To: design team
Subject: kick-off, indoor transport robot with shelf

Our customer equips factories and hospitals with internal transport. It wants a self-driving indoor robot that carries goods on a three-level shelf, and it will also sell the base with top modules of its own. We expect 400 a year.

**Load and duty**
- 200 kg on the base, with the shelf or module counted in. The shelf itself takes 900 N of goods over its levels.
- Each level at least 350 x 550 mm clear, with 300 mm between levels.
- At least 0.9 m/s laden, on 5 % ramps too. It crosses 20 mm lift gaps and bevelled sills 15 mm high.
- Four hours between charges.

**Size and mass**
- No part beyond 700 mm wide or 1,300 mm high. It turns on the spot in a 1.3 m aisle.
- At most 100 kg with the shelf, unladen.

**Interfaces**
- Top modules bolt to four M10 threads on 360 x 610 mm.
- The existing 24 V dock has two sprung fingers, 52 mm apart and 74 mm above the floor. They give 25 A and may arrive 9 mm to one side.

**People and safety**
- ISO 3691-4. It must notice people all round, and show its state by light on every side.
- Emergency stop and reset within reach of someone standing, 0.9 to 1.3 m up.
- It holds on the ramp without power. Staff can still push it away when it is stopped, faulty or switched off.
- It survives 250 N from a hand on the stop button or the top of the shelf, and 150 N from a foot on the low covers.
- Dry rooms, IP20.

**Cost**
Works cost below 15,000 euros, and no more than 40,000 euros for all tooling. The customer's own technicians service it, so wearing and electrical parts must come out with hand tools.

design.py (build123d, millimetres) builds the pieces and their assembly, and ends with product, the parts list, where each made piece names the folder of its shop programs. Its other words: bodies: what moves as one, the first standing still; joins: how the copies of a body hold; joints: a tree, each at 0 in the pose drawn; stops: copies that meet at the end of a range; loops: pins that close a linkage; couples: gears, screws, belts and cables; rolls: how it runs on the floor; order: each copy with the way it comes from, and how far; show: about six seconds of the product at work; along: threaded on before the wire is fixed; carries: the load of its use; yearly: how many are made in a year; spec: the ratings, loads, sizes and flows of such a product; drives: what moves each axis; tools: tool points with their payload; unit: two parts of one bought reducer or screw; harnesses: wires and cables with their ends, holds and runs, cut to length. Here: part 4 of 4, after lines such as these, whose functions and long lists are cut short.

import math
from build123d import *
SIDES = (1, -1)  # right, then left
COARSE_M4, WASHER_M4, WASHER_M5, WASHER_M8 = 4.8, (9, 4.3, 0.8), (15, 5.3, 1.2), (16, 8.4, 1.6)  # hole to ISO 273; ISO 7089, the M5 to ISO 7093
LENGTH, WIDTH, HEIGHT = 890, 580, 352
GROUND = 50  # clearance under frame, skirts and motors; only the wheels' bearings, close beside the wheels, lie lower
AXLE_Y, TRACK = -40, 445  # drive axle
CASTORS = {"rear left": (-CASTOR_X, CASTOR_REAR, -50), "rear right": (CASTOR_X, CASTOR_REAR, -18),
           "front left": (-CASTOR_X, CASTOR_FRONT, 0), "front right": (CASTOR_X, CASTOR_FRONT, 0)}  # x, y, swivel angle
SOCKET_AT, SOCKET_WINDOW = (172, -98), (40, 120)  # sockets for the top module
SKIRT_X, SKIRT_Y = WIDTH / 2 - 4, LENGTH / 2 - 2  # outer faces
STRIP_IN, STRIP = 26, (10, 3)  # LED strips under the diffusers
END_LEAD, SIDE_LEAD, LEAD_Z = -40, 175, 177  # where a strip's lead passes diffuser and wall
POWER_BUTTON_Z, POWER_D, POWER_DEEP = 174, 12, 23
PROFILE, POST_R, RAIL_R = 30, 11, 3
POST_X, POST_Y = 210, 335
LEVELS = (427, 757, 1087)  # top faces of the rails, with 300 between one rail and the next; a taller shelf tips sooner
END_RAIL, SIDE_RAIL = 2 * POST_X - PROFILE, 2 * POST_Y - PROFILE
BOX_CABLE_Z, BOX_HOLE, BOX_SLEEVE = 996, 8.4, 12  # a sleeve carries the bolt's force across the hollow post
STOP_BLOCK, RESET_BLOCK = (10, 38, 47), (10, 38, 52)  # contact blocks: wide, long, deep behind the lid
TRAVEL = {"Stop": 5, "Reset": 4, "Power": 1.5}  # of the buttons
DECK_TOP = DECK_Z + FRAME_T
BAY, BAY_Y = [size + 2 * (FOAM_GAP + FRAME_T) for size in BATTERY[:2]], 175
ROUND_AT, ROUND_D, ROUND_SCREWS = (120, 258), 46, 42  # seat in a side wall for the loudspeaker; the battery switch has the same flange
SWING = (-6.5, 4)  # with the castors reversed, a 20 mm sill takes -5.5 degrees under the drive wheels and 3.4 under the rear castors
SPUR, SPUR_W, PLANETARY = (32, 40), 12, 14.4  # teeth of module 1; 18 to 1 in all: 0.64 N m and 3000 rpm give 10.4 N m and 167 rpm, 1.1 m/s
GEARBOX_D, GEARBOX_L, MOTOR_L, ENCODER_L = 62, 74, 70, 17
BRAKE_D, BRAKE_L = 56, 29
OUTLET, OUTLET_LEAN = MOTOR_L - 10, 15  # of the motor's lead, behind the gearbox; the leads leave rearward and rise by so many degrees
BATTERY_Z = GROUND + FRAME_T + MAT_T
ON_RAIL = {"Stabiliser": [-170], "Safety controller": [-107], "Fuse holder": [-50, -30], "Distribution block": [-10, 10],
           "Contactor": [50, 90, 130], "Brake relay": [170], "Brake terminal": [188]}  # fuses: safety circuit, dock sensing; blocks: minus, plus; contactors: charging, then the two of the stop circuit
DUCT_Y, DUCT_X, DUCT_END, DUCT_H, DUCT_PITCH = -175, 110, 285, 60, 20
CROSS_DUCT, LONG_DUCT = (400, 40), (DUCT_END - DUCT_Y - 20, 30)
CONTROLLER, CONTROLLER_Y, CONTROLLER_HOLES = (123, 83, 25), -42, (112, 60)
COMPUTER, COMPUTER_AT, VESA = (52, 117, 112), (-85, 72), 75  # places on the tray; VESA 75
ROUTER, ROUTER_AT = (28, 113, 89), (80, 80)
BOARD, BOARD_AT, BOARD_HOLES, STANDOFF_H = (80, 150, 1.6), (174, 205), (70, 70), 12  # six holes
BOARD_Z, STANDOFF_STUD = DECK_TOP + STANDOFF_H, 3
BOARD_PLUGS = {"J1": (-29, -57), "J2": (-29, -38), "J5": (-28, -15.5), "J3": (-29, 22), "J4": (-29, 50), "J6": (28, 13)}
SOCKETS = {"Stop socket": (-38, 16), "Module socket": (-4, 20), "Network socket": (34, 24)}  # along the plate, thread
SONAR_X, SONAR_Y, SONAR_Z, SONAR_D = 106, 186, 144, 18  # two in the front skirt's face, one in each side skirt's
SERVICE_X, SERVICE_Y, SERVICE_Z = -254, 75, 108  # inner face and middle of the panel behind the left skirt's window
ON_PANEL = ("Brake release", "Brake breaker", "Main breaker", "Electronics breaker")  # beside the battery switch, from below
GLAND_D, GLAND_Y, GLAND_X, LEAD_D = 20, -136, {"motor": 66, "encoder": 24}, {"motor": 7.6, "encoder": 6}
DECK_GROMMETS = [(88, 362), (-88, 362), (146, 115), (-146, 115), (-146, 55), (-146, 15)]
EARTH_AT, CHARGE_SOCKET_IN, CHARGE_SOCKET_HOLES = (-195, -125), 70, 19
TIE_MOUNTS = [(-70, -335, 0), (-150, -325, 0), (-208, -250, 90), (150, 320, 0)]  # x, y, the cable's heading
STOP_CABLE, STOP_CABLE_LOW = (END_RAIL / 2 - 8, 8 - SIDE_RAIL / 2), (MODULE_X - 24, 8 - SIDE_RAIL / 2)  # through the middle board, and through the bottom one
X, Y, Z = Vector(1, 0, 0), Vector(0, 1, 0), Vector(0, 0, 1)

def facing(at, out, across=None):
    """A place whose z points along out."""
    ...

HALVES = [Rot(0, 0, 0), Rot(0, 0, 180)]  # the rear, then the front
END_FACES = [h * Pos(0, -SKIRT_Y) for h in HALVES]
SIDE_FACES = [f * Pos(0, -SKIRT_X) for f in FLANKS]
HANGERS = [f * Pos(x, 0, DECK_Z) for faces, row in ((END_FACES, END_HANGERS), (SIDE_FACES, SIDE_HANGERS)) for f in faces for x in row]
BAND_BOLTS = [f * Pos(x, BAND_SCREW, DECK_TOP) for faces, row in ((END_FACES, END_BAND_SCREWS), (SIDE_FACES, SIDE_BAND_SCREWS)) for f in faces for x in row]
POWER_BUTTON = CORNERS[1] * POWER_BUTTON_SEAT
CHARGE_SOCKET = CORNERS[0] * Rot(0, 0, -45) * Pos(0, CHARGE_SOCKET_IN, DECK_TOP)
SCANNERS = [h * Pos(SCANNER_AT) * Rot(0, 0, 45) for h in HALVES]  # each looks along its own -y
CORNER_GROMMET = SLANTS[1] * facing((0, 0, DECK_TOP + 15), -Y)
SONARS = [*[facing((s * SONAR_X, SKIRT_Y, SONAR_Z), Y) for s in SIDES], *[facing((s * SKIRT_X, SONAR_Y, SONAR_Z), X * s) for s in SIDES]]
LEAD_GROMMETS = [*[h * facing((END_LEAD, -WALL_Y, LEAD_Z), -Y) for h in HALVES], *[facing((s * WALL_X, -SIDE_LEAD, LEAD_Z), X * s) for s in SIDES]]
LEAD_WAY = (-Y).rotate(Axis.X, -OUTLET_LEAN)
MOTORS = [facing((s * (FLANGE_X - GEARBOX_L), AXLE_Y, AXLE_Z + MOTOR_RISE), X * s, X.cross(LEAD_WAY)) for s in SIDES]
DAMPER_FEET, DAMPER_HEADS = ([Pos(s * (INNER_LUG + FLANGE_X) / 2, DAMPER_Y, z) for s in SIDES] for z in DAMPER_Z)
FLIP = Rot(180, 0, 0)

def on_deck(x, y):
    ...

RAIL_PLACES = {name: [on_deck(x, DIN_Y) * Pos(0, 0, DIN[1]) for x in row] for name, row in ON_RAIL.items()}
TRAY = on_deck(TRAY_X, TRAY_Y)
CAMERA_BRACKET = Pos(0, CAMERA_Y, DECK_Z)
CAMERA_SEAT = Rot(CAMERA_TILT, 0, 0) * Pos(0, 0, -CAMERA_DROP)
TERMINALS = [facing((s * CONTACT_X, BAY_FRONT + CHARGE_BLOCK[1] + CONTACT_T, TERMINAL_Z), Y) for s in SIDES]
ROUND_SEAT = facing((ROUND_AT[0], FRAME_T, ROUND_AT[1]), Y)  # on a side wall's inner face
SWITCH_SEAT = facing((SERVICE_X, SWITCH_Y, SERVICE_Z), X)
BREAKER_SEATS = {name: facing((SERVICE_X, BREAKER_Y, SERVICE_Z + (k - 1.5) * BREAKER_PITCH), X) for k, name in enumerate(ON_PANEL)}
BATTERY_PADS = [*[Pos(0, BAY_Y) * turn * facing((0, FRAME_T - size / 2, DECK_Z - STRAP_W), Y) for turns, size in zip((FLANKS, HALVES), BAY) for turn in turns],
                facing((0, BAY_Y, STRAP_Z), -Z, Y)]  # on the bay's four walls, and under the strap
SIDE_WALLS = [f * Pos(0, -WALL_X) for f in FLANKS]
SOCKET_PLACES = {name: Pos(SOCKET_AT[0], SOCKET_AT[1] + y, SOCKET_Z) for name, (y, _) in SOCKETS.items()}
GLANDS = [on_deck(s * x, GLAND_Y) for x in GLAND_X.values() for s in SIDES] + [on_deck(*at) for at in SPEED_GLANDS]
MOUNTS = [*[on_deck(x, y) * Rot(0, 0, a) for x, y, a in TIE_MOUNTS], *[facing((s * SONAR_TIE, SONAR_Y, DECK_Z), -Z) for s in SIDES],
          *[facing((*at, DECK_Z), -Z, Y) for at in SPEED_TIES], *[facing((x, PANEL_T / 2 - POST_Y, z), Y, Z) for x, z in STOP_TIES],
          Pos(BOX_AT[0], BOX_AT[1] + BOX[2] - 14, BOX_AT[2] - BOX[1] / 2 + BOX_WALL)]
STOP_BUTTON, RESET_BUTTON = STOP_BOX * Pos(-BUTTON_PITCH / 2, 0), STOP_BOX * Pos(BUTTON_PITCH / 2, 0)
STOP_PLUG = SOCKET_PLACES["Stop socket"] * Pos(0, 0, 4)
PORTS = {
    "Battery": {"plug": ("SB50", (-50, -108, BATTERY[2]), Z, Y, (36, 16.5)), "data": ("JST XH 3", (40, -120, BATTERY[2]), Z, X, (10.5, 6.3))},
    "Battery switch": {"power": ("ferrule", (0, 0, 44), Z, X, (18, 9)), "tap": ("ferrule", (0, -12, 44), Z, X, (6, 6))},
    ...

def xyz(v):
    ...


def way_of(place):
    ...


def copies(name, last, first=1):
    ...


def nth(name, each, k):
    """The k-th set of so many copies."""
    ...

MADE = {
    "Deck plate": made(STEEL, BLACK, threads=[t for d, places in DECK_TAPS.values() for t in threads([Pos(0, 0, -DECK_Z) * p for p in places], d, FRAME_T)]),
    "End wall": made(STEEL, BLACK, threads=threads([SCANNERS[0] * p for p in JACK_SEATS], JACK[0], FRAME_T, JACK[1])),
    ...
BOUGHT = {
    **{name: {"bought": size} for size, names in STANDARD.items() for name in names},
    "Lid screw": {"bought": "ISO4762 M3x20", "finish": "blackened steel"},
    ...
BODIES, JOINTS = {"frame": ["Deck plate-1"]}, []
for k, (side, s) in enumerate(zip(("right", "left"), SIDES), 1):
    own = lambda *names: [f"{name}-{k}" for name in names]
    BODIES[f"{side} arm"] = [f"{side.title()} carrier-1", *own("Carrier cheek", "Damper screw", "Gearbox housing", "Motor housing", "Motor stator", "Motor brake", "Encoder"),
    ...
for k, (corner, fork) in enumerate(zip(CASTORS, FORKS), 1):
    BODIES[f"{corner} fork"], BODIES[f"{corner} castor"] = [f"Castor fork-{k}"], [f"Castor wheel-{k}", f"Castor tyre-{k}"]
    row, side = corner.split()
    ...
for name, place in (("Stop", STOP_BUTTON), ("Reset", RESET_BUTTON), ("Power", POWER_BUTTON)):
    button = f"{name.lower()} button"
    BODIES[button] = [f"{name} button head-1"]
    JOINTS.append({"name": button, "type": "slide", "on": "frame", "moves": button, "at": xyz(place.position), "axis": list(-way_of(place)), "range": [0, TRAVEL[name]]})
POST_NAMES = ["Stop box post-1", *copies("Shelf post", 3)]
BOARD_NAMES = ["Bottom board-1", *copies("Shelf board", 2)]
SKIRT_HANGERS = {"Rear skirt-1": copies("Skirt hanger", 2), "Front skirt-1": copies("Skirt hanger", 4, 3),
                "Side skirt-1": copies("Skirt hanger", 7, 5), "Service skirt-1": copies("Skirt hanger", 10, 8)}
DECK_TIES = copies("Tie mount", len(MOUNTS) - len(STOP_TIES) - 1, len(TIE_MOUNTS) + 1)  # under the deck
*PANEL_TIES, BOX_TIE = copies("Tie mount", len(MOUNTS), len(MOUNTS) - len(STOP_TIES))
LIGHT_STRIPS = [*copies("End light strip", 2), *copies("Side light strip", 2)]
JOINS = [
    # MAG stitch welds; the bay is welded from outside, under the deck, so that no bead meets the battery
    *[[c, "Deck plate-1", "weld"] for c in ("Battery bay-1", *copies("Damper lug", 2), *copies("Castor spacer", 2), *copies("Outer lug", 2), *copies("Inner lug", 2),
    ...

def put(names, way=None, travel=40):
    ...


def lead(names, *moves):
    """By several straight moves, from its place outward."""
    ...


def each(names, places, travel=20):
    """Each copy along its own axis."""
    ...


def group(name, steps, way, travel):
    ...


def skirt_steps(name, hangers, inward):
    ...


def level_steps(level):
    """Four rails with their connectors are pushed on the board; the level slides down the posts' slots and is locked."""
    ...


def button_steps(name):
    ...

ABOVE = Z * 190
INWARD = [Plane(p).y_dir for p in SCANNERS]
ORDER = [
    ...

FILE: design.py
    *[step for k, way in enumerate(INWARD, 1) for step in (
        *group(f"scanner {k}", [put([f"Scanner body-{k}", f"Scanner hood-{k}"]), put(f"Scanner bracket-{k}", way), put(nth("Scanner screw", 4, k), way)], -way, 120),
        *[lead(list(pair), way * 135, ABOVE) for pair in zip(nth("Levelling screw", 3, k), nth("Levelling nut", 3, k))], lead(nth("Bracket screw", 3, k), way * 135, ABOVE))],
    put(DECK_TIES, -Z),
    *[lead(f"Tie mount-{k}", Z * 45, Vector(-x, -y) * 0.2, ABOVE) for k, (x, y, _) in enumerate(TIE_MOUNTS, 1)],
    *group("camera", [put("Camera bracket-1"), put("Depth camera-1", Plane(CAMERA_SEAT).y_dir), put(copies("Camera screw", 2), -Plane(CAMERA_SEAT).y_dir)], -Z, 60),
    put(copies("Camera bracket screw", 2), -Z),
    put("Charge block-1", Y), put(copies("Charge block washer", 2), Y), put(copies("Charge block screw", 2), Y), lead(copies("Charge contact", 2), Y * 5, -ABOVE), put(copies("Contact screw", 4), Y),
    lead(copies("Terminal screw", 2), Y * 18, -ABOVE), *[lead(f"Terminal nut-{k}", -Y * 12, X * (64 * s), -ABOVE) for k, s in enumerate(SIDES, 1)],
    put("Charge socket-1", Z), put(copies("Charge socket screw", 2), Z), put("Earth washer-1", Z), put("Earth screw-1", Z),
    lead("DIN rail-1", Z * 15, Y * 35, ABOVE), put(copies("Rail washer", 3), Z), put(copies("Rail screw", 3), Z),
    *[lead(copies(name, len(row)), Z * 15, Y * 35, ABOVE) for name, row in ON_RAIL.items()],
    put("Cross duct-1", Z, 160), lead(copies("Long duct", 2), Z * 70, -Y * 10, ABOVE), put(copies("Duct screw", 6), Z),
    put("Motor controller-1", Z, 160), put(copies("Controller screw", 4), Z),
    {"group": "computer", "steps": [put("Computer tray-1"), put(["Computer-1", "Router-1"], X), put(copies("Computer screw", 6), -X)]},
    lead("@computer", Z * 5, -Y * 10, ABOVE), put(copies("Tray screw", 3), Z),
    put(copies("Standoff", 6), Z), put("Interface board-1", Z, 160), put(copies("Board screw", 6), Z),
    put("Loudspeaker-1", -X), put(nth("Flange screw", 4, 1), -X),
    *group("service panel", [put("Service panel-1"), put("Battery switch-1", X), put(nth("Flange screw", 4, 2), X, 60), put([f"{name}-1" for name in BREAKER_SEATS], X),
                             put(copies("Breaker nut", len(ON_PANEL)), -X)], -Z, 120), put(copies("Service panel washer", 2), -Z, 120), put(copies("Service panel screw", 2), -Z, 120),
    *group("sockets", [put("Socket plate-1"), put([f"{name}-1" for name in SOCKETS], Z), put([f"{name} nut-1" for name in SOCKETS], -Z)], Z, 70),
    lead(copies("Socket plate screw", 2), -X * 100, ABOVE),
    lead("Battery mat-1", Z * 150, -Y * 32, ABOVE), *each(copies("Battery pad", 4), BATTERY_PADS), lead("Battery-1", Z * 118, -Y * 32, ABOVE),
    {"group": "strap", "steps": [put("Battery strap-1"), put("Battery pad-5", -Z)]},
    *[lead(names, Z * 40, -Y * 70, ABOVE) for names in ("@strap", copies("Strap screw", 2))],
    put(LIGHT_STRIPS, Z, 10),
    *[put(name, Z, 10) for name in copies("End diffuser", 2) + copies("Side diffuser", 2)], put(copies("Diffuser screw", len(BAND_BOLTS)), Z, 20),
    *[step for (name, hangers), face in zip(SKIRT_HANGERS.items(), END_FACES + SIDE_FACES)
      for step in skirt_steps(name, hangers, Plane(face).y_dir)], put(copies("Skirt screw", len(HANGERS)), -Z, 120),
    *group("rear corner", [put("Corner cover-1"), put(nth("Magnet", 2, 1), -Z)], Z, 50),
    *group("front corner", [put("Button corner cover-1"), put(nth("Magnet", 2, 2), -Z),
                            put(["Power button body-1", "Power button head-1"], way_of(POWER_BUTTON)), put("Power button nut-1", -way_of(POWER_BUTTON))], Z, 50),
    put("Top cover-1", Z, 160), put("Load plate-1", Z), put(copies("Cover ring", 4), Z), put("Stop plug-1", Z),
    *group("shelf", [put(POST_NAMES), put(copies("Shelf foot", 4), -Z), put(copies("Foot screw", 4), -Z),
                     *level_steps(0), put("Lower panel-1", Z, 780), put(PANEL_TIES, Y),
                     *level_steps(1), put("Upper panel-1", Z, 400), *level_steps(2), put(copies("Post cap", 4), Z),
                     put("Stop box base-1", -Y, 90), put(copies("Slot washer", 2), -Z, 15), put(copies("Slot screw", 2), -Z, 15), put("Stop box sleeve-1", X),
                     put("Stop box screw-1", X, 55), put("Stop box washer-1", -X, 20), put("Stop box nut-1", -X, 20), put(BOX_TIE, -Y)], Z, 60),
    put(copies("Foot bolt", 4), Z, 120), put("Slot cover-1", -X, 10),
    *group("stop box lid", [put("Stop box lid-1"), *button_steps("Stop"), *button_steps("Reset")], -Y, 60), put(copies("Lid screw", 4), -Y),
    put(["Carton-1", "Tablet-1"], Z)]


# ================================================================ Wiring
# Rails: battery 24 V, 30 A, through the switch and the 30 A breaker on the service panel to the distribution blocks; drive rail 24 V, 2 x 10 A (2 x 25 A for seconds)
#   through contactors 2 and 3 in series; stabilised 24 V, 5 A behind the 6 A breaker, switched on the interface board; 5 V and 3.3 V made on that board.
#   Fuses guard the thin wires: on the board 1.1 A for lights and charging coil, 1.1 A for the top module, 0.5 A for the ultrasound;
#   on the rail 2 A for the safety controller with its scanners and coils (1.2 A), and 2 A for the dock's sensing wire.
#   The motor controller's logic is fed from the safety controller, so that encoders and CAN go on working in a stop.
# Motors: motor controller, 3 x 1.5 mm2.
# Brakes: 24 V, 2 x 0.3 A from the battery switch through a 2 A breaker of their own, ahead of the main breaker and the contactors; then through the brake relay,
#   or the release switch beside it, to the brake terminal and two more cores of each motor's lead. The switch needs no controller: with it a stopped, faulty or
#   switched-off robot can be pushed. Its second contact tells the safety controller, which keeps the drives off.
# Encoders: each has two separate systems. The incremental one with the Hall tracks: motor controller, 8 x 0.14 screened. The sin/cos safety one: fed and read by
#   the safety controller's speed monitor alone, by screened twisted pairs that share no duct or gland with another wire.
# Stop button (two channels), reset button and scanners (two outputs, two complementary input pairs: four fields): safety controller. In a stop it takes away
#   both channels of safe torque off, drops both contactors and the brake relay, and reads all three mirror contacts before it starts again.
# Charging: the safety controller reads the dock's voltage, the charging contactor's mirror contact, and the cable socket's pilot loop, which stops the drives.
#   The battery reports voltage, current, charge and temperature over CAN.
# Lights, ultrasound, power button, loudspeaker, charging contactor and CAN: interface board.
# Camera, that board, and the scans (RS-422, from the second outlet of each system plug): USB to the computer.
UNITS = {**RAIL_PLACES, **{name: [seat] for name, seat in BREAKER_SEATS.items()},
         "Battery": [Pos(0, BAY_Y, BATTERY_Z)], "Battery switch": [SWITCH_SEAT], "Motor controller": [on_deck(0, CONTROLLER_Y)],
         "Computer": [TRAY * Pos(0, *COMPUTER_AT)], "Router": [TRAY * Pos(0, *ROUTER_AT)], "Scanner body": SCANNERS, "Ultrasonic sensor": SONARS,
         "Depth camera": [CAMERA_BRACKET * CAMERA_SEAT], "Network socket": [SOCKET_PLACES["Network socket"]]}
ON_TIES = DECK_TOP + 7
HARNESSES = []


def end(copy, by, place, **more):
    return {"on": copy, "by": by, "at": xyz(place.position), "out": xyz(way_of(place)), "row": xyz(Plane(place).x_dir), **more}


def port(unit, name, k=1, aside=0, **more):
    kind, at, out, row, _ = PORTS[unit][name]
    return end(f"{unit}-{k}", kind, UNITS[unit][k - 1] * facing(at, out, row) * Pos(aside, 0), **more)


def pole(unit, side, k=1, name="power"):
    return port(unit, name, k, 4 * side)


def minus(n):
    return port("Distribution block", "power", 1, 7 * (n - 4))


def plus(n):
    return port("Distribution block", "power", 2, 7 * (n - 4))


def on_board(ref, **more):
    return {"board": "Interface board-1", "ref": ref, **more}


def place_of(of):
    return of["at"] if "at" in of else xyz(Vector(*BOARD_AT, BOARD_Z) + Vector(BOARD_PLUGS[of["ref"]]))


def ahead(of, distance):
    return xyz(Vector(of["at"]) + Vector(of["out"]) * distance)


def right(y, z):
    return [DUCT_X, y, z]


def left(y, z):
    return [-DUCT_X, y, z]


def cross(of):
    """Where the wires of a terminal come straight into the cross duct."""
    return [of["at"][0], DUCT_Y, of["at"][2]]


def ducts(a, b, lane):
    """The way through the ducts from a to b, so far off their middle lines."""
    def shifted(x, y, z):
        return [x, y - lane, z] if y == DUCT_Y else [x + math.copysign(1, x) * lane, y, z]
    one_duct = a[0] == b[0] and DUCT_Y not in (a[1], b[1])
    corners = [[shifted(*p)[0], DUCT_Y - lane, (a[2] + b[2]) / 2] for p in (a, b) if p[1] != DUCT_Y and not one_duct]
    return [shifted(*a), *corners, shifted(*b)]


def from_board(ref, z, b, lane):
    """Up from a plug on the board, through the nearest slot of the right duct, and on to b."""
    x, y, _ = place_of(on_board(ref))
    slot = DUCT_END - DUCT_PITCH * ((DUCT_END - y) // DUCT_PITCH + 0.5)
    return [[x, slot, z], *ducts(right(slot, z), b, lane)]


def through_deck(k, dx, dy, *heights):
    """Points on an upright through the deck's k-th grommet, so far off its middle."""
    x, y = DECK_GROMMETS[k - 1]
    return [[x + dx, y + dy, z] for z in heights]


def tie(k, bundle):
    return {"tie": f"Tie mount-{k}", "at": xyz((MOUNTS[k - 1] * Pos(0, 0, 5 + bundle / 2)).position), "along": xyz(Plane(MOUNTS[k - 1]).x_dir)}


def duct_at(p):
    if DECK_TOP < p.Z < DECK_TOP + DUCT_H:
        if abs(p.Y - DUCT_Y) < CROSS_DUCT[1] / 2 and abs(p.X) < CROSS_DUCT[0] / 2:
            return "Cross duct-1"
        if abs(abs(p.X) - DUCT_X) < LONG_DUCT[1] / 2 and DUCT_Y < p.Y < DUCT_END:
            return "Long duct-1" if p.X > 0 else "Long duct-2"


def dressed(run, places):
    """A run that is bent by hand along its points. It names the duct that takes most of it, and none if it lies in several"""
    stops = [k for k, stop in enumerate(run) if isinstance(stop, str)]
    for first, last in zip(stops, stops[1:]):
        via = run[first:last + 1]
        points = [Vector(place_of(places[p]) if isinstance(p, str) else p) for p in via]
        way = [duct_at(a + (b - a).normalized() * step) for a, b in zip(points, points[1:]) for step in range(5, int((b - a).length), 10)]
        duct = next((d for d in filter(None, way) if way.count(d) > 0.53 * len(way)), None)
        yield {"via": via, "dressed": True, **({"in": duct} if duct else {})}


def harness(name, ends, runs, after="@front corner", holds=(), **more):
    runs = [stretch for run in runs for stretch in ([run] if isinstance(run, dict) else dressed(run, {**ends, **dict(holds)}))]
    HARNESSES.append({"name": name, "after": after, "ends": ends, "holds": dict(holds), "runs": runs, **more})


def wire(name, net, size, amps, a, points, b, **more):
    harness(name, {"a": a, "b": b}, [["a", *points, "b"]], wires=[[net, "a.1", "b.1", size, amps]], **more)


def jumper(name, net, size, amps, a, b, lane):
    wire(name, net, size, amps, a, ducts(cross(a), cross(b), lane), b)


def patch(name, kind, a, points, b):
    harness(name, {"a": a, "b": b}, [["a", *points, "b"]], cables=[{"kind": kind, "d": 4, "from": "a", "to": "b", "amps": 0.5}])


def wires(a, first, b, nets, size, colours, amps, pins=None):
    """From pins in a row on a, starting at first, to b's pins from 1 on."""
    return [[net, f"{a}.{first + n}", f"{b}.{pins[n] if pins else n + 1}", f"{size} {colour}", amps] for n, (net, colour) in enumerate(zip(nets, colours.split()))]


# ---- Power: single wires with ferrules, in the ducts
RED_6, BLACK_6 = "6 mm2 red", "6 mm2 black"
battery, switch_in, switch_out = port("Battery", "plug"), pole("Battery switch", 1), pole("Battery switch", -1)
harness("Battery", {"battery": battery, "switch": switch_in, "minus": minus(1)},
        [["battery", ahead(battery, 64), *through_deck(4, 0, -3, 251, 150), ahead(switch_in, 64), "switch"],
         ["battery", ahead(battery, 52), [8 - DUCT_X, 75, 238], *ducts(left(40, 180), cross(minus(1)), -8), "minus"]],
        wires=[["BAT+", "battery.1", "switch.1", RED_6, 25], ["GND", "battery.2", "minus.1", BLACK_6, 25]])
for name, net, amps, a, b in (("Switch to breaker", "SWITCHED", 25, switch_out, pole("Main breaker", 2)),
                              ("Between the breakers", "VBAT", 5, pole("Main breaker", -2), pole("Electronics breaker", 2))):
    wire(name, net, RED_6, amps, a, [[SERVICE_X + 78, *of["at"][1:]] for of in (a, b)], b, after="Breaker nut-1")
wire("Breaker to block", "VBAT", RED_6, 25, pole("Main breaker", 0),
     [ahead(pole("Main breaker", 0), 66), *through_deck(5, -2, -2, 150, 188), *ducts(left(53, 188), cross(plus(2)), 0)], plus(2))
jumper("Block to contactor", "VBAT", RED_6, 20, plus(1), pole("Contactor", -1, 2), 6)
jumper("Between the contactors", "DRIVE1", RED_6, 20, pole("Contactor", 1, 2), pole("Contactor", -1, 3), 4)
jumper("Drive plus", "DRIVE", RED_6, 20, pole("Contactor", 1, 3), pole("Motor controller", 1), -4)
wire("Drive minus", "GND", BLACK_6, 20, minus(3), [ahead(minus(3), 42), ahead(pole("Motor controller", -1), 79)], pole("Motor controller", -1))
fused, stabiliser = pole("Electronics breaker", -2), pole("Stabiliser", 1, name="in")
wire("Stabiliser plus", "FUSED", "1 mm2 red", 5, fused, [ahead(fused, 71), *through_deck(5, 3, 2, 180), *ducts(left(57, 180), cross(stabiliser), 9)], stabiliser)
jumper("Stabiliser minus", "GND", "1 mm2 black", 5, minus(5), pole("Stabiliser", -1, name="in"), 9)
jumper("Block to charging contactor", "VBAT", RED_6, 25, plus(3), pole("Contactor", -1), 4)
earth = end("Earth screw-1", "ring M4", facing((*EARTH_AT, DECK_TOP + WASHER_M4[2]), X, Z))
wire("Frame bond", "GND", "2.5 mm2 green-yellow", 0, earth, [*ducts(left(EARTH_AT[1], 184), cross(minus(4)), 4)], minus(4))
for k, (s, net, size, inner) in enumerate(((1, "DOCK", RED_6, pole("Contactor", 1)), (-1, "GND", BLACK_6, minus(2))), 1):
    ring_end = end(f"Terminal screw-{k}", "ring M5", facing(TERMINALS[k - 1].position, X * s, Y))
    x, y = DECK_GROMMETS[k - 1]
    wire(f"Dock contact {k}", net, size, 25, ring_end,
         [ahead(ring_end, 59), [x - 3 * s, y - 2, 148], [x - 3 * s, y - 2, 186], *ducts([s * DUCT_X, 335, 180], cross(inner), 0)], inner, after="Strap screw-1")
for k, (net, size, inner, z) in enumerate((("VBAT", RED_6, plus(5), 206), ("GND", BLACK_6, minus(6), 213)), 1):
    s = SIDES[k - 1]
    through = [xyz((CORNER_GROMMET * Pos(3 * s, 0, depth)).position) for depth in (12, -16)]
    wire(f"Charge socket {k}", net, size, 15, end("Charge socket-1", "lead", CHARGE_SOCKET * facing((8 * s, 24, 8), Y)),
         [*through, [-110, -335 - 3 * s, ON_TIES + 0.5], "tie", [-30, -335 - 3 * s, ON_TIES + 0.5], [25.5, -335, z], [25.5, -222, z], [41, DUCT_Y + 10, z], [inner["at"][0], DUCT_Y + 10, z]], inner,
         holds={"tie": {**tie(1, 5), "at": [-70, -335 - 3 * s, ON_TIES + 0.5]}})

# ---- Brakes
for name, net, size, reach, a, b in (("Switch to brake breaker", "SWITCHED", "2.5 mm2 red", 70, port("Battery switch", "tap"), pole("Brake breaker", 2)),
                                     ("Breaker to release", "BRAKE24", "AWG22 red", 62, pole("Brake breaker", 0), pole("Brake release", -1))):
    wire(name, net, size, 0.6, a, [[SERVICE_X + reach, *of["at"][1:]] for of in (a, b)], b, after="Breaker nut-1")


def from_panel(a, b, dx, dy, z):
    """From the service panel up through the sixth grommet, and along the ducts to b."""
    return [ahead(a, 45), *through_deck(6, dx, dy, 140, z), *ducts(left(DECK_GROMMETS[5][1] + dy, z), cross(b), -4)]


for name, net, size, dy, a, b in (("Breaker to relay", "BRAKE24", "AWG22 red", -3, pole("Brake breaker", -2), pole("Brake relay", -1)),
                                  ("Release to brakes", "BRAKE", "AWG22 brown", 3, pole("Brake release", 1), port("Brake terminal", "release", aside=-2.5))):
    wire(name, net, size, 0.6, a, from_panel(a, b, 2, dy, 194), b)
jumper("Relay to brakes", "BRAKE", "AWG22 brown", 0.6, pole("Brake relay", 1), port("Brake terminal", "relay", aside=-2.5), 12)
jumper("Brake minus", "GND", "AWG22 black", 0.6, minus(7), port("Brake terminal", "relay", aside=2.5), -11)
released, release_input = port("Brake release", "mirror", pitch=4), port("Safety controller", "release", pitch=4)
harness("Release sensing", {"switch": released, "safety": release_input}, [["switch", *from_panel(released, release_input, -3, 0, 198), "safety"]],
        wires=wires("switch", 1, "safety", ["TEST5", "MIRROR5"], "AWG24", "white grey", 0.01))

# ---- Watching the charge
jumper("Dock to fuse", "DOCK", "2.5 mm2 red", 0.01, port("Contactor", "tap"), pole("Fuse holder", 1, 2), 8)
watched = {"fuse": pole("Fuse holder", -1, 2), "mirror": port("Contactor", "coil", aside=4, pitch=4)}
dock, pilot = port("Safety controller", "dock", pitch=4), port("Safety controller", "pilot", pitch=4)
harness("Dock sensing", {"safety": dock, **watched}, [["safety", *ducts(cross(dock), cross(e), lane), name] for (name, e), lane in zip(watched.items(), (12, 9))],
        wires=[["DOCK SENSE", "safety.1", "fuse.1", "AWG22 violet", 0.01], *wires("safety", 2, "mirror", ["TEST4", "MIRROR4"], "AWG22", "white grey", 0.01)])
harness("Charger pilot", {"socket": end("Charge socket-1", "lead", CHARGE_SOCKET * facing((0, 24, 11), Y), pitch=2), "safety": pilot},
        [["socket", *[xyz((CORNER_GROMMET * Pos(0, 0, depth)).position + Z * 5) for depth in (12, -16)], ahead(pilot, 32), "safety"]],
        wires=wires("socket", 1, "safety", ["PILOT OUT", "PILOT IN"], "AWG24", "white brown", 0.01))
management, bus = port("Battery", "data", keyed="the lead is the same either way round"), port("Motor controller", "battery", keyed="the lead is the same either way round")
harness("Battery data", {"battery": management, "controller": bus}, [{"via": ["battery", 140, "controller"], "cover": "twisted"}],
        wires=wires("battery", 1, "controller", ["CANL", "CANH"], "AWG24", "green yellow", 0.05))

# ---- Interface board
stabilised = port("Stabiliser", "out", pitch=6)
harness("Board supply", {"board": on_board("J1"), "stabiliser": stabilised}, [["board", *from_board("J1", 212, cross(stabilised), 10), "stabiliser"]],
        wires=wires("board", 1, "stabiliser", ["VIN", "GND"], "0.75 mm2", "red black", 4.2))
fed = {"module": end("Module socket-1", "solder", SOCKET_PLACES["Module socket"] * Pos(0, 0, -16) * FLIP, pitch=5), "computer": port("Computer", "supply"),
       "router": port("Router", "supply"), "safety": pole("Safety controller", -1, name="supply"), "fuse": pole("Fuse holder", 1)}
harness("Switched supply", {"board": on_board("J2"), **fed},
        [["board", *from_board("J2", 222, right(-105, 220), 10), ahead(fed["module"], 110), "module"],
         ["board", *from_board("J2", 210, left(-85, 200), 6), ahead(fed["computer"], 51.5), "computer"],
         ["board", *from_board("J2", 214, left(295, 206), 2), ahead(fed["router"], 48.5), "router"],
         *[["board", *from_board("J2", 218, cross(fed[name]), 6), name] for name in ("safety", "fuse")]],
        wires=[w for n, (name, amps) in enumerate(zip(fed, (1, 1.3, 0.3, 1.2)), 1)
               for w in (["MODULE" if n == 1 else "SW24", f"board.{n}", "fuse.1" if n == 4 else f"{name}.1", "AWG20 red", amps],
                         ["GND", f"board.{n + 4}", "safety.1" if n == 4 else f"{name}.2", "AWG20 black", amps])])
jumper("Fuse to safety controller", "SAFE24", "AWG20 red", 1.2, pole("Fuse holder", -1), pole("Safety controller", 1, name="supply"), 13)


def round_the_rail(z, lane):
    """From the end of the cross duct along the left wall to the room behind the rail."""
    x = TIE_MOUNTS[2][0]
    return [[x, DUCT_Y - lane, z], [x, -225, ON_TIES], "side", [x, -298, ON_TIES], [-181, -325, ON_TIES], "rear"]


# Each strip gets a short lead on the bench; its small plug passes the diffuser's hole and the grommet, and meets the harness inside the wall.
strips = [end(copy, "solder", face * facing((x, STRIP_IN - 3, DECK_TOP + 1.5), (0, 3, 1)), pitch=1.2)
          for copy, face, x in zip(LIGHT_STRIPS, END_FACES + SIDE_FACES, (END_LEAD, END_LEAD, -SIDE_LEAD, SIDE_LEAD))]
out_through = [[xyz((p * Pos(0, 0, depth)).position - Z) for depth in (19, -38)] for p in LEAD_GROMMETS]
COLOURS = (["AUX24", "RED", "GREEN", "BLUE"], "AWG26", "black red green blue", 0.2)


def inline(pins, place, way, mates):
    """One half of a plug pair that lies loose in a lead."""
    return {"by": f"PicoBlade {pins}", "at": xyz(place.position), "out": xyz(way_of(place) * way), "row": xyz(Plane(place).x_dir), "mates": mates}


strip_plugs = [Pos(0, 0, -1) * p * Pos(0, 0, -20) for p in LEAD_GROMMETS]
for k, strip in enumerate(strips, 1):
    harness(f"Strip lead {k}", {"strip": strip, "plug": inline(4, strip_plugs[k - 1], 1, f"Lights.strip{k}")}, [["strip", out_through[k - 1][0], "plug"]],
            after=LIGHT_STRIPS[0], wires=wires("strip", 1, "plug", *COLOURS))
harness("Lights", {"board": on_board("J3"), **{f"strip{k}": inline(4, p, -1, f"Strip lead {k}.plug") for k, p in enumerate(strip_plugs, 1)}},
        [["board", *from_board("J3", 204, [-180, DUCT_Y, 190], 4), *round_the_rail(190, 4), [-125, -325, ON_TIES], [END_LEAD, -325, 186], out_through[0][1], "strip1"],
         ["board", *from_board("J3", 204, right(325, 206), -8), [-END_LEAD, 325, 190], out_through[1][1], "strip2"],
         ["board", *from_board("J3", 201, [170, DUCT_Y, LEAD_Z - 1], 0), "strip3"],
         ["board", *from_board("J3", 207, [-170, DUCT_Y, LEAD_Z - 1], 0), "strip4"]],
        holds={"side": tie(3, 3), "rear": tie(2, 3)},
        wires=[w for k in range(4) for w in wires("board", 4 * k + 1, f"strip{k + 1}", *COLOURS)])
sonars = [port("Ultrasonic sensor", "plug", k) for k in range(1, 5)]
harness("Ultrasound", {"board": on_board("J4"), **{f"sonar{k}": e for k, e in enumerate(sonars, 1)}},
        [["board", *from_board("J4", 203, right(340, 203), 0), *through_deck(1, 2, 4, 196, SONAR_Z), ahead(sonars[0], 30), "sonar1"],
         ["board", *from_board("J4", 206, right(348, 210), -4), [40 - DUCT_X, 348, 210], *through_deck(2, 2, 5, 204, SONAR_Z), ahead(sonars[1], 30), "sonar2"],
         ["board", *from_board("J4", 200, right(115, 196), 9), *through_deck(3, 0, 0, 196, 150), [150, SONAR_Y, 155], "right", ahead(sonars[2], 25), "sonar3"],
         ["board", *from_board("J4", 197, left(119, 196), 9), *through_deck(4, 0, 4, 196, 150), [-150, SONAR_Y, 155], "left", ahead(sonars[3], 25), "sonar4"]],
        holds={"right": tie(5, 3), "left": tie(6, 3)},
        wires=[w for k in range(1, 5) for w in wires("board", 4 * k - 3, f"sonar{k}", ["AUX5", f"TRIG{k}", f"ECHO{k}", "GND"], "AWG26", "red yellow white black", 0.02)])
# The power button has a short lead with a plug; the harness lies in a loop behind the corner cover, which is lifted off and then unplugged.
button_plug = Pos(0, 0, -8) * HALVES[1] * CORNER_GROMMET * Pos(0, 0, 66)
button_loop = [xyz((HALVES[1] * CORNER_GROMMET * Pos(aside, 0, depth)).position - Z * down)
               for aside, depth, down in ((0, -28, 4), (0, 16, 4), (30, 22, 9), (30, 40, 9), (0, 46, 8))]
harness("Button lead", {"button": end("Power button body-1", "solder", POWER_BUTTON * Pos(0, 0, -POWER_DEEP) * FLIP, pitch=5), "plug": inline(2, button_plug, 1, "Board signals.button")},
        [["button", "plug"]], after="Power button nut-1", wires=wires("button", 1, "plug", ["BUTTON", "GND"], "AWG26", "violet black", 0.01))
signals = {"coil": port("Contactor", "coil", aside=-4, pitch=4), "speaker": end("Loudspeaker-1", "solder", SIDE_WALLS[0] * ROUND_SEAT * Pos(0, 0, 30), pitch=6),
           "button": inline(2, button_plug, -1, "Button lead.plug"), "can": port("Motor controller", "can")}
harness("Board signals", {"board": on_board("J5", fitted_in_place=True), **signals},
        [["board", *from_board("J5", 206, cross(signals["coil"]), -7), "coil"],
         ["board", [146, 189.5, ROUND_AT[1]], ahead(signals["speaker"], 35), "speaker"],
         ["board", *from_board("J5", 202, right(320, ON_TIES), 9), "tie", *button_loop, "button"],
         {"via": ["board", *from_board("J5", 209, right(-25, 209), -11), ahead(signals["can"], 18), "can"], "in": "Long duct-1", "cover": "twisted"}],
        after="@rear corner", holds={"tie": tie(4, 3)},
        wires=[*wires("board", 1, "coil", ["AUX24", "CHARGE"], "AWG22", "red blue", 0.15), *wires("board", 3, "speaker", ["SPKP", "SPKN"], "AWG24", "white grey", 0.5),
               *wires("board", 5, "button", ["BUTTON", "GND"], "AWG26", "violet black", 0.01), *wires("board", 7, "can", ["CANL", "CANH"], "AWG24", "green yellow", 0.05)])

# ---- Stop circuit
outputs = port("Safety controller", "drives", keyed="coding pin in way 1")
switched = {"first": port("Contactor", "coil", 2, pitch=4), "second": port("Contactor", "coil", 3, pitch=4), "brake": port("Brake relay", "coil", pitch=4)}
enable = port("Motor controller", "signals")
harness("Safety outputs", {"safety": outputs, **switched, "controller": enable},
        [*[["safety", *ducts(cross(outputs), cross(e), lane), name] for (name, e), lane in zip(switched.items(), (2, -2, -6))],
         ["safety", *ducts(cross(outputs), left(-25, 216), -10), ahead(enable, 25), "controller"]],
        wires=[*[w for n, name in enumerate(switched, 1) for w in wires("safety", 4 * n - 3, name, [f"COIL{n}", "GND", f"TEST{n}", f"MIRROR{n}"], "AWG22", "red black white grey", 0.15)],
               *wires("safety", 13, "controller", ["LOGIC24", "GND", "STO1", "STO2"], "AWG24", "orange black violet blue", 0.15)])
STOP_NETS, SIX_COLOURS = ["STOP1 OUT", "STOP1 IN", "STOP2 OUT", "STOP2 IN", "RESET OUT", "RESET IN"], "white brown green yellow grey pink"
stop_inputs, stop_socket = port("Safety controller", "stop"), end("Stop socket-1", "solder", SOCKET_PLACES["Stop socket"] * Pos(0, 0, -16) * FLIP, pitch=1.8)
harness("Stop inputs", {"safety": stop_inputs, "socket": stop_socket}, [["safety", *ducts(cross(stop_inputs), [SOCKET_AT[0], DUCT_Y, 214], -12), [SOCKET_AT[0], DUCT_Y + 12, 245], ahead(stop_socket, 35), "socket"]],
        wires=wires("safety", 1, "socket", STOP_NETS, "AWG24", SIX_COLOURS, 0.02))
fields, rear_scanner, front_scanner = port("Safety controller", "scanners", keyed="coding pin in way 16"), port("Scanner body", "safety", 1), port("Scanner body", "safety", 2)
harness("Scanners", {"safety": fields, "rear": rear_scanner, "front": front_scanner},
        [["safety", cross(fields), [DUCT_X + 40, DUCT_Y, 222], ahead(rear_scanner, 80), "rear"], ["safety", left(-100, 209.5), left(190, 200), ahead(front_scanner, 119), "front"]],
        cables=[{"kind": "8x0.25 cable", "from": "safety", "to": name,
                 "cores": [[net, str(first + n), str(n + 1), colour, 0.3] for n, (net, colour) in
                           enumerate(zip(["SAFE24", "GND", *[f"{name.upper()} {line}" for line in ("OSSD1", "OSSD2", "A1", "A2", "B1", "B2")]], f"red blue {SIX_COLOURS}".split()))]}
                for name, first in (("rear", 1), ("front", 9))])

# ---- Data: ready-made cables
usb = {name: port("Computer", name) for name in ("board", "rear", "front", "camera")}
lan = {name: port("Router", name) for name in ("computer", "safety", "top")}
camera, rear_data, front_data = port("Depth camera", "usb"), port("Scanner body", "data", 1), port("Scanner body", "data", 2)
gateway, top_socket, computer = port("Safety controller", "net"), port("Network socket", "inside"), port("Computer", "net")
usb_socket, (x, y) = [*place_of(on_board("J6"))[:2], 252], DECK_GROMMETS[1]
patch("Board data", "USB cable", usb["board"], [ahead(usb["board"], 50), *ducts(left(-105, 232), right(120, 212), -5), right(190, 245), usb_socket], on_board("J6"))
patch("Rear scanner data", "USB cable with RS-422 converter", usb["rear"], [ahead(usb["rear"], 90), *ducts([-174, DUCT_Y, 262], [-90, DUCT_Y, 222], -9), [60, DUCT_Y + 9, 222], [DUCT_X, DUCT_Y, 245], ahead(rear_data, 119)], rear_data)
patch("Front scanner data", "USB cable with RS-422 converter", usb["front"], [ahead(usb["front"], 50), ahead(front_data, 80)], front_data)
patch("Camera", "USB cable", camera, [ahead(camera, 46), [x - 3, y + 2, 130], [x - 3, y + 2, 218], [6 - DUCT_X, 310, 218], [6 - DUCT_X, 240, 218], left(200, 240), ahead(usb["camera"], 55)], usb["camera"])
patch("Computer network", "Cat6", computer, [ahead(computer, 45), [-145, 170, 216], [-145, 292, 234], ahead(lan["computer"], 45.5)], lan["computer"])
patch("Safety network", "Cat6", lan["safety"], [ahead(lan["safety"], 45.5), [-7 - DUCT_X, 292, 250], *ducts(left(200, 212), left(-70, 212), 7), [-7 - DUCT_X, -125, 240], ahead(gateway, 55)], gateway)
patch("Top network", "Cat6", lan["top"], [ahead(lan["top"], 45.5), [-9 - DUCT_X, 292, 274], *ducts(left(180, 220), right(-125, 216), 9), right(top_socket["at"][1], 245), ahead(top_socket, 54)], top_socket)


# ---- Drive units: their own leads, with slack below the deck for the rockers
def outlet(copy, k, behind):
    return end(f"{copy}-{k}", "lead", facing((MOTORS[k - 1] * Pos(GEARBOX_D / 2 + 6, 0, -behind)).position + LEAD_WAY * 11, LEAD_WAY))


def gland(copy, place):
    return {"by": copy, "at": xyz(place.position + Z * 6), "along": [0, 0, 1]}


def cores(side, lines, colours, amps):
    return [[f"{side[0].upper()} {line}", str(n), str(n), colour, amps] for n, (line, colour) in enumerate(zip(lines, colours.split()), 1)]


ENCODER_AT = MOTOR_L + BRAKE_L + ENCODER_L / 2

for k, side in enumerate(("right", "left"), 1):
    phases, coil = cores(side, "UVW", "brown black grey", 10), [["BRAKE", "4", "4", "red 0.25 mm2", 0.3], ["GND", "5", "5", "blue 0.25 mm2", 0.3]]
    x, terminal = SIDES[k - 1] * GLAND_X["motor"], port("Brake terminal", side, pitch=5)
    harness(f"{side.title()} motor",
            {"unit": outlet("Motor housing", k, OUTLET), "strip": {"by": "strip", "at": [x, GLAND_Y, DECK_TOP + 40], "along": [0, 0, 1]},
             "controller": port("Motor controller", f"{side} motor", pitch=6), "brake": terminal},
            [{"via": ["unit", 150, "gland", 34, "strip", 90, "controller"]},
             ["strip", [x, GLAND_Y, 222], *ducts([x, DUCT_Y, 220], cross(terminal), -13), "brake"]],
            holds={"gland": gland(f"Motor gland-{k}", GLANDS[k - 1])},
            cables=[{"kind": "3x1.5 + 2x0.25 flex cable", "d": LEAD_D["motor"], "from": "unit", "to": "strip", "cores": phases + coil}],
            wires=[*wires("strip", 1, "controller", [core[0] for core in phases], "1.5 mm2", "brown black grey", 10),
                   *wires("strip", 4, "brake", ["BRAKE", "GND"], "0.25 mm2", "red blue", 0.3)])
    harness(f"{side.title()} encoder", {"unit": outlet("Encoder", k, ENCODER_AT - 3.5), "controller": port("Motor controller", f"{side} encoder", keyed=f"label: {side}")},
            [{"via": ["unit", 150, "gland", 140, "controller"]}], holds={"gland": gland(f"Encoder gland-{k}", GLANDS[k + 1])},
            cables=[{"kind": "8x0.14 screened cable", "d": LEAD_D["encoder"], "from": "unit", "to": "controller",
                     "cores": cores(side, ("5V", "0V", "A", "B", "Z", "H1", "H2", "H3"), f"red blue {SIX_COLOURS}", 0.1)}])
    harness(f"{side.title()} safety encoder",
            {"unit": outlet("Encoder", k, ENCODER_AT + 3.5), "safety": port("Safety controller", f"{side} speed", exit=[0, 0, -1], keyed=f"label: {side}")},
            [{"via": ["unit", 190, "tie", 190, "gland", 95, "safety"]}], holds={"tie": tie(6 + k, LEAD_D["encoder"]), "gland": gland(f"Encoder gland-{k + 2}", GLANDS[k + 3])},
            cables=[{"kind": "3x2x0.25 screened twisted pair cable", "d": LEAD_D["encoder"], "from": "unit", "to": "safety",
                     "cores": cores(side, ("SAFE SUPPLY", "SAFE RETURN", "SIN+", "SIN-", "COS+", "COS-"), SIX_COLOURS, 0.07)}])

# ---- Stop box: down the post's slot, through the boards' corners and along the lower panel to the top socket
terminals = {name: {str(n): xyz((place * Pos(x, s * (block[1] / 2 - 5), -block[2])).position) for n, (x, s) in enumerate([(x, s) for x in row for s in SIDES], 1)}
             for name, place, block, row in (("stop", STOP_BUTTON, STOP_BLOCK, (-5, 5)), ("reset", RESET_BUTTON, RESET_BLOCK, (-10,)))}
in_slot = POST_X - PROFILE / 2 + 4.5
harness("Stop box",
        {"stop": end("Stop button contacts-1", "screw", STOP_BUTTON * Pos(0, 0, -STOP_BLOCK[2]) * FLIP, pins=terminals["stop"]),
         "reset": end("Reset button contacts-1", "screw", RESET_BUTTON * Pos(-RESET_BLOCK[0], 0, -RESET_BLOCK[2]) * FLIP, pins=terminals["reset"]),
         "plug": end("Stop socket-1", "M12 8", STOP_PLUG * facing((0, -28, 17), -Y), drawn="Stop plug-1", keyed="outside the cover; its lead reaches no other socket")},
        [{"via": ["stop", 130, "box"]}, {"via": ["reset", 90, "box"]},
         {"via": ["box", [END_RAIL / 2 - 16, -POST_Y, BOX_CABLE_Z], [in_slot, -POST_Y, BOX_CABLE_Z], [in_slot, -POST_Y, LEVELS[1] + 70], [STOP_CABLE[0], -POST_Y, LEVELS[1] + 45], [*STOP_CABLE, LEVELS[1] + 12],
                  [*STOP_CABLE, LEVELS[1] - 45], "upper", "lower", [*STOP_CABLE_LOW, LEVELS[0] + 15], [*STOP_CABLE_LOW, HEIGHT + 15], [SOCKET_AT[0], -220, HEIGHT + 15], "plug"],
          "dressed": True, "cover": "sleeve"}],
        after="Foot bolt-4",
        holds={"box": tie(11, 4), "upper": tie(9, 4), "lower": tie(10, 4)},
        wires=[*wires("plug", 1, "stop", STOP_NETS[:4], "AWG26", SIX_COLOURS, 0.02), *wires("plug", 5, "reset", STOP_NETS[4:], "AWG26", "grey pink", 0.02)])


# ================================================================ Product
TRAILING = {f"{corner} swivel": -angle for corner, (_, _, angle) in CASTORS.items()}
REVERSED = {f"{corner} swivel": math.copysign(180, x) - angle for corner, (x, _, angle) in CASTORS.items()}

product = {
    "name": "MiR200 mobile robot with shelf",
    "yearly": 400,
    "pieces": {**{name: {"folder": name.lower().replace(" ", "_"), **entry} for name, entry in MADE.items()}, **BOUGHT},
    "bodies": BODIES,
    "joins": JOINS,
    "joints": JOINTS,
    "stops": [{"joint": f"{side} rocker", "at": at, "between": [piece, buffer]} for side, k in (("right", 1), ("left", 2))
              for at, piece, buffer in zip(SWING, (f"Carrier cheek-{k}", f"{side.title()} carrier-1"), (f"Buffer-{k}", f"Seat buffer-{k}"))],
    "loops": [{"between": [f"{side} damper rod", f"{side} arm"], "at": xyz(eye.position), "axis": [1, 0, 0]} for side, eye in zip(("right", "left"), DAMPER_FEET)],
    "couples": [{"follows": f"{side} {follows}", "drive": f"{side} {drive}", "ratio": ratio, "between": [f"Gearbox {a}-{k}", f"Gearbox {b}-{k}"], "unit": True}
                for side, k in (("right", 1), ("left", 2))
                for follows, drive, ratio, a, b in (("pinion", "wheel", -SPUR[1] / SPUR[0], "pinion", "output"), ("rotor", "pinion", PLANETARY, "sun", "pinion"))],
    "drives": [{"joint": f"{side} wheel", "by": [f"Motor stator-{k}", f"Motor rotor-{k}"], "rated": 10, "peak": 25, "speed": 1000, "brake": True}
               for side, k in (("right", 1), ("left", 2))],
    "rolls": {"along": [0, 1, 0], "wheels": [["right wheel", "Wheel tread-1"], ["left wheel", "Wheel tread-2"],
                                             *[[f"{corner} castor", f"Castor tyre-{k}"] for k, corner in enumerate(CASTORS, 1)]]},
    # the payload, the shelf counted in, stands on the four module posts and not on the cover
    "tools": [{"on": "Top cover-1", "at": [0, 0, HEIGHT], "payload_kg": 200}],
    "carries": [{"on": copies("Module post", 4), "newtons": 1960}, {"on": BOARD_NAMES, "newtons": 900}],
    "harnesses": HARNESSES,
    "order": ORDER,
    "show": [{"light": True, "seconds": 0.4}, {"move": {"roll": 120, **TRAILING}, "seconds": 0.7}, {"move": {"roll": 800}, "seconds": 1.6},
             {"move": {"stop button": TRAVEL["Stop"]}, "seconds": 0.3}, {"move": {"stop button": 0}, "seconds": 0.3},
             {"move": {"reset button": TRAVEL["Reset"]}, "seconds": 0.2}, {"move": {"reset button": 0}, "seconds": 0.2},
             {"move": {"roll": 600, **REVERSED}, "seconds": 1}, {"move": {"roll": 0}, "seconds": 2}],
    # loads: a hand on the stop button, a push on the shelf, a foot on an apron, and a drive wheel that takes half of the laden robot over a sill
    "spec": {"size": [WIDTH, LENGTH, None], "grams": 85000, "volts": 24, "ip": 20, "mates": [["Module post-1", "M10"]],
             "loads": [{"on": "Stop button body-1", "newtons": 250, "way": [0, 1, 0]},
                       {"on": "Side rail-5", "newtons": 250, "way": [-1, 0, 0]},
                       {"on": "Rear skirt-1", "newtons": 150, "way": [0, 1, 0], "at": [0, -SKIRT_Y, GROUND + 20]},
                       {"on": "Wheel tread-1", "newtons": 1300, "way": [0, 0, 1], "at": [TRACK / 2, AXLE_Y, 0]},
                       {"joint": "right wheel", "newton_metres": 25}]},
}
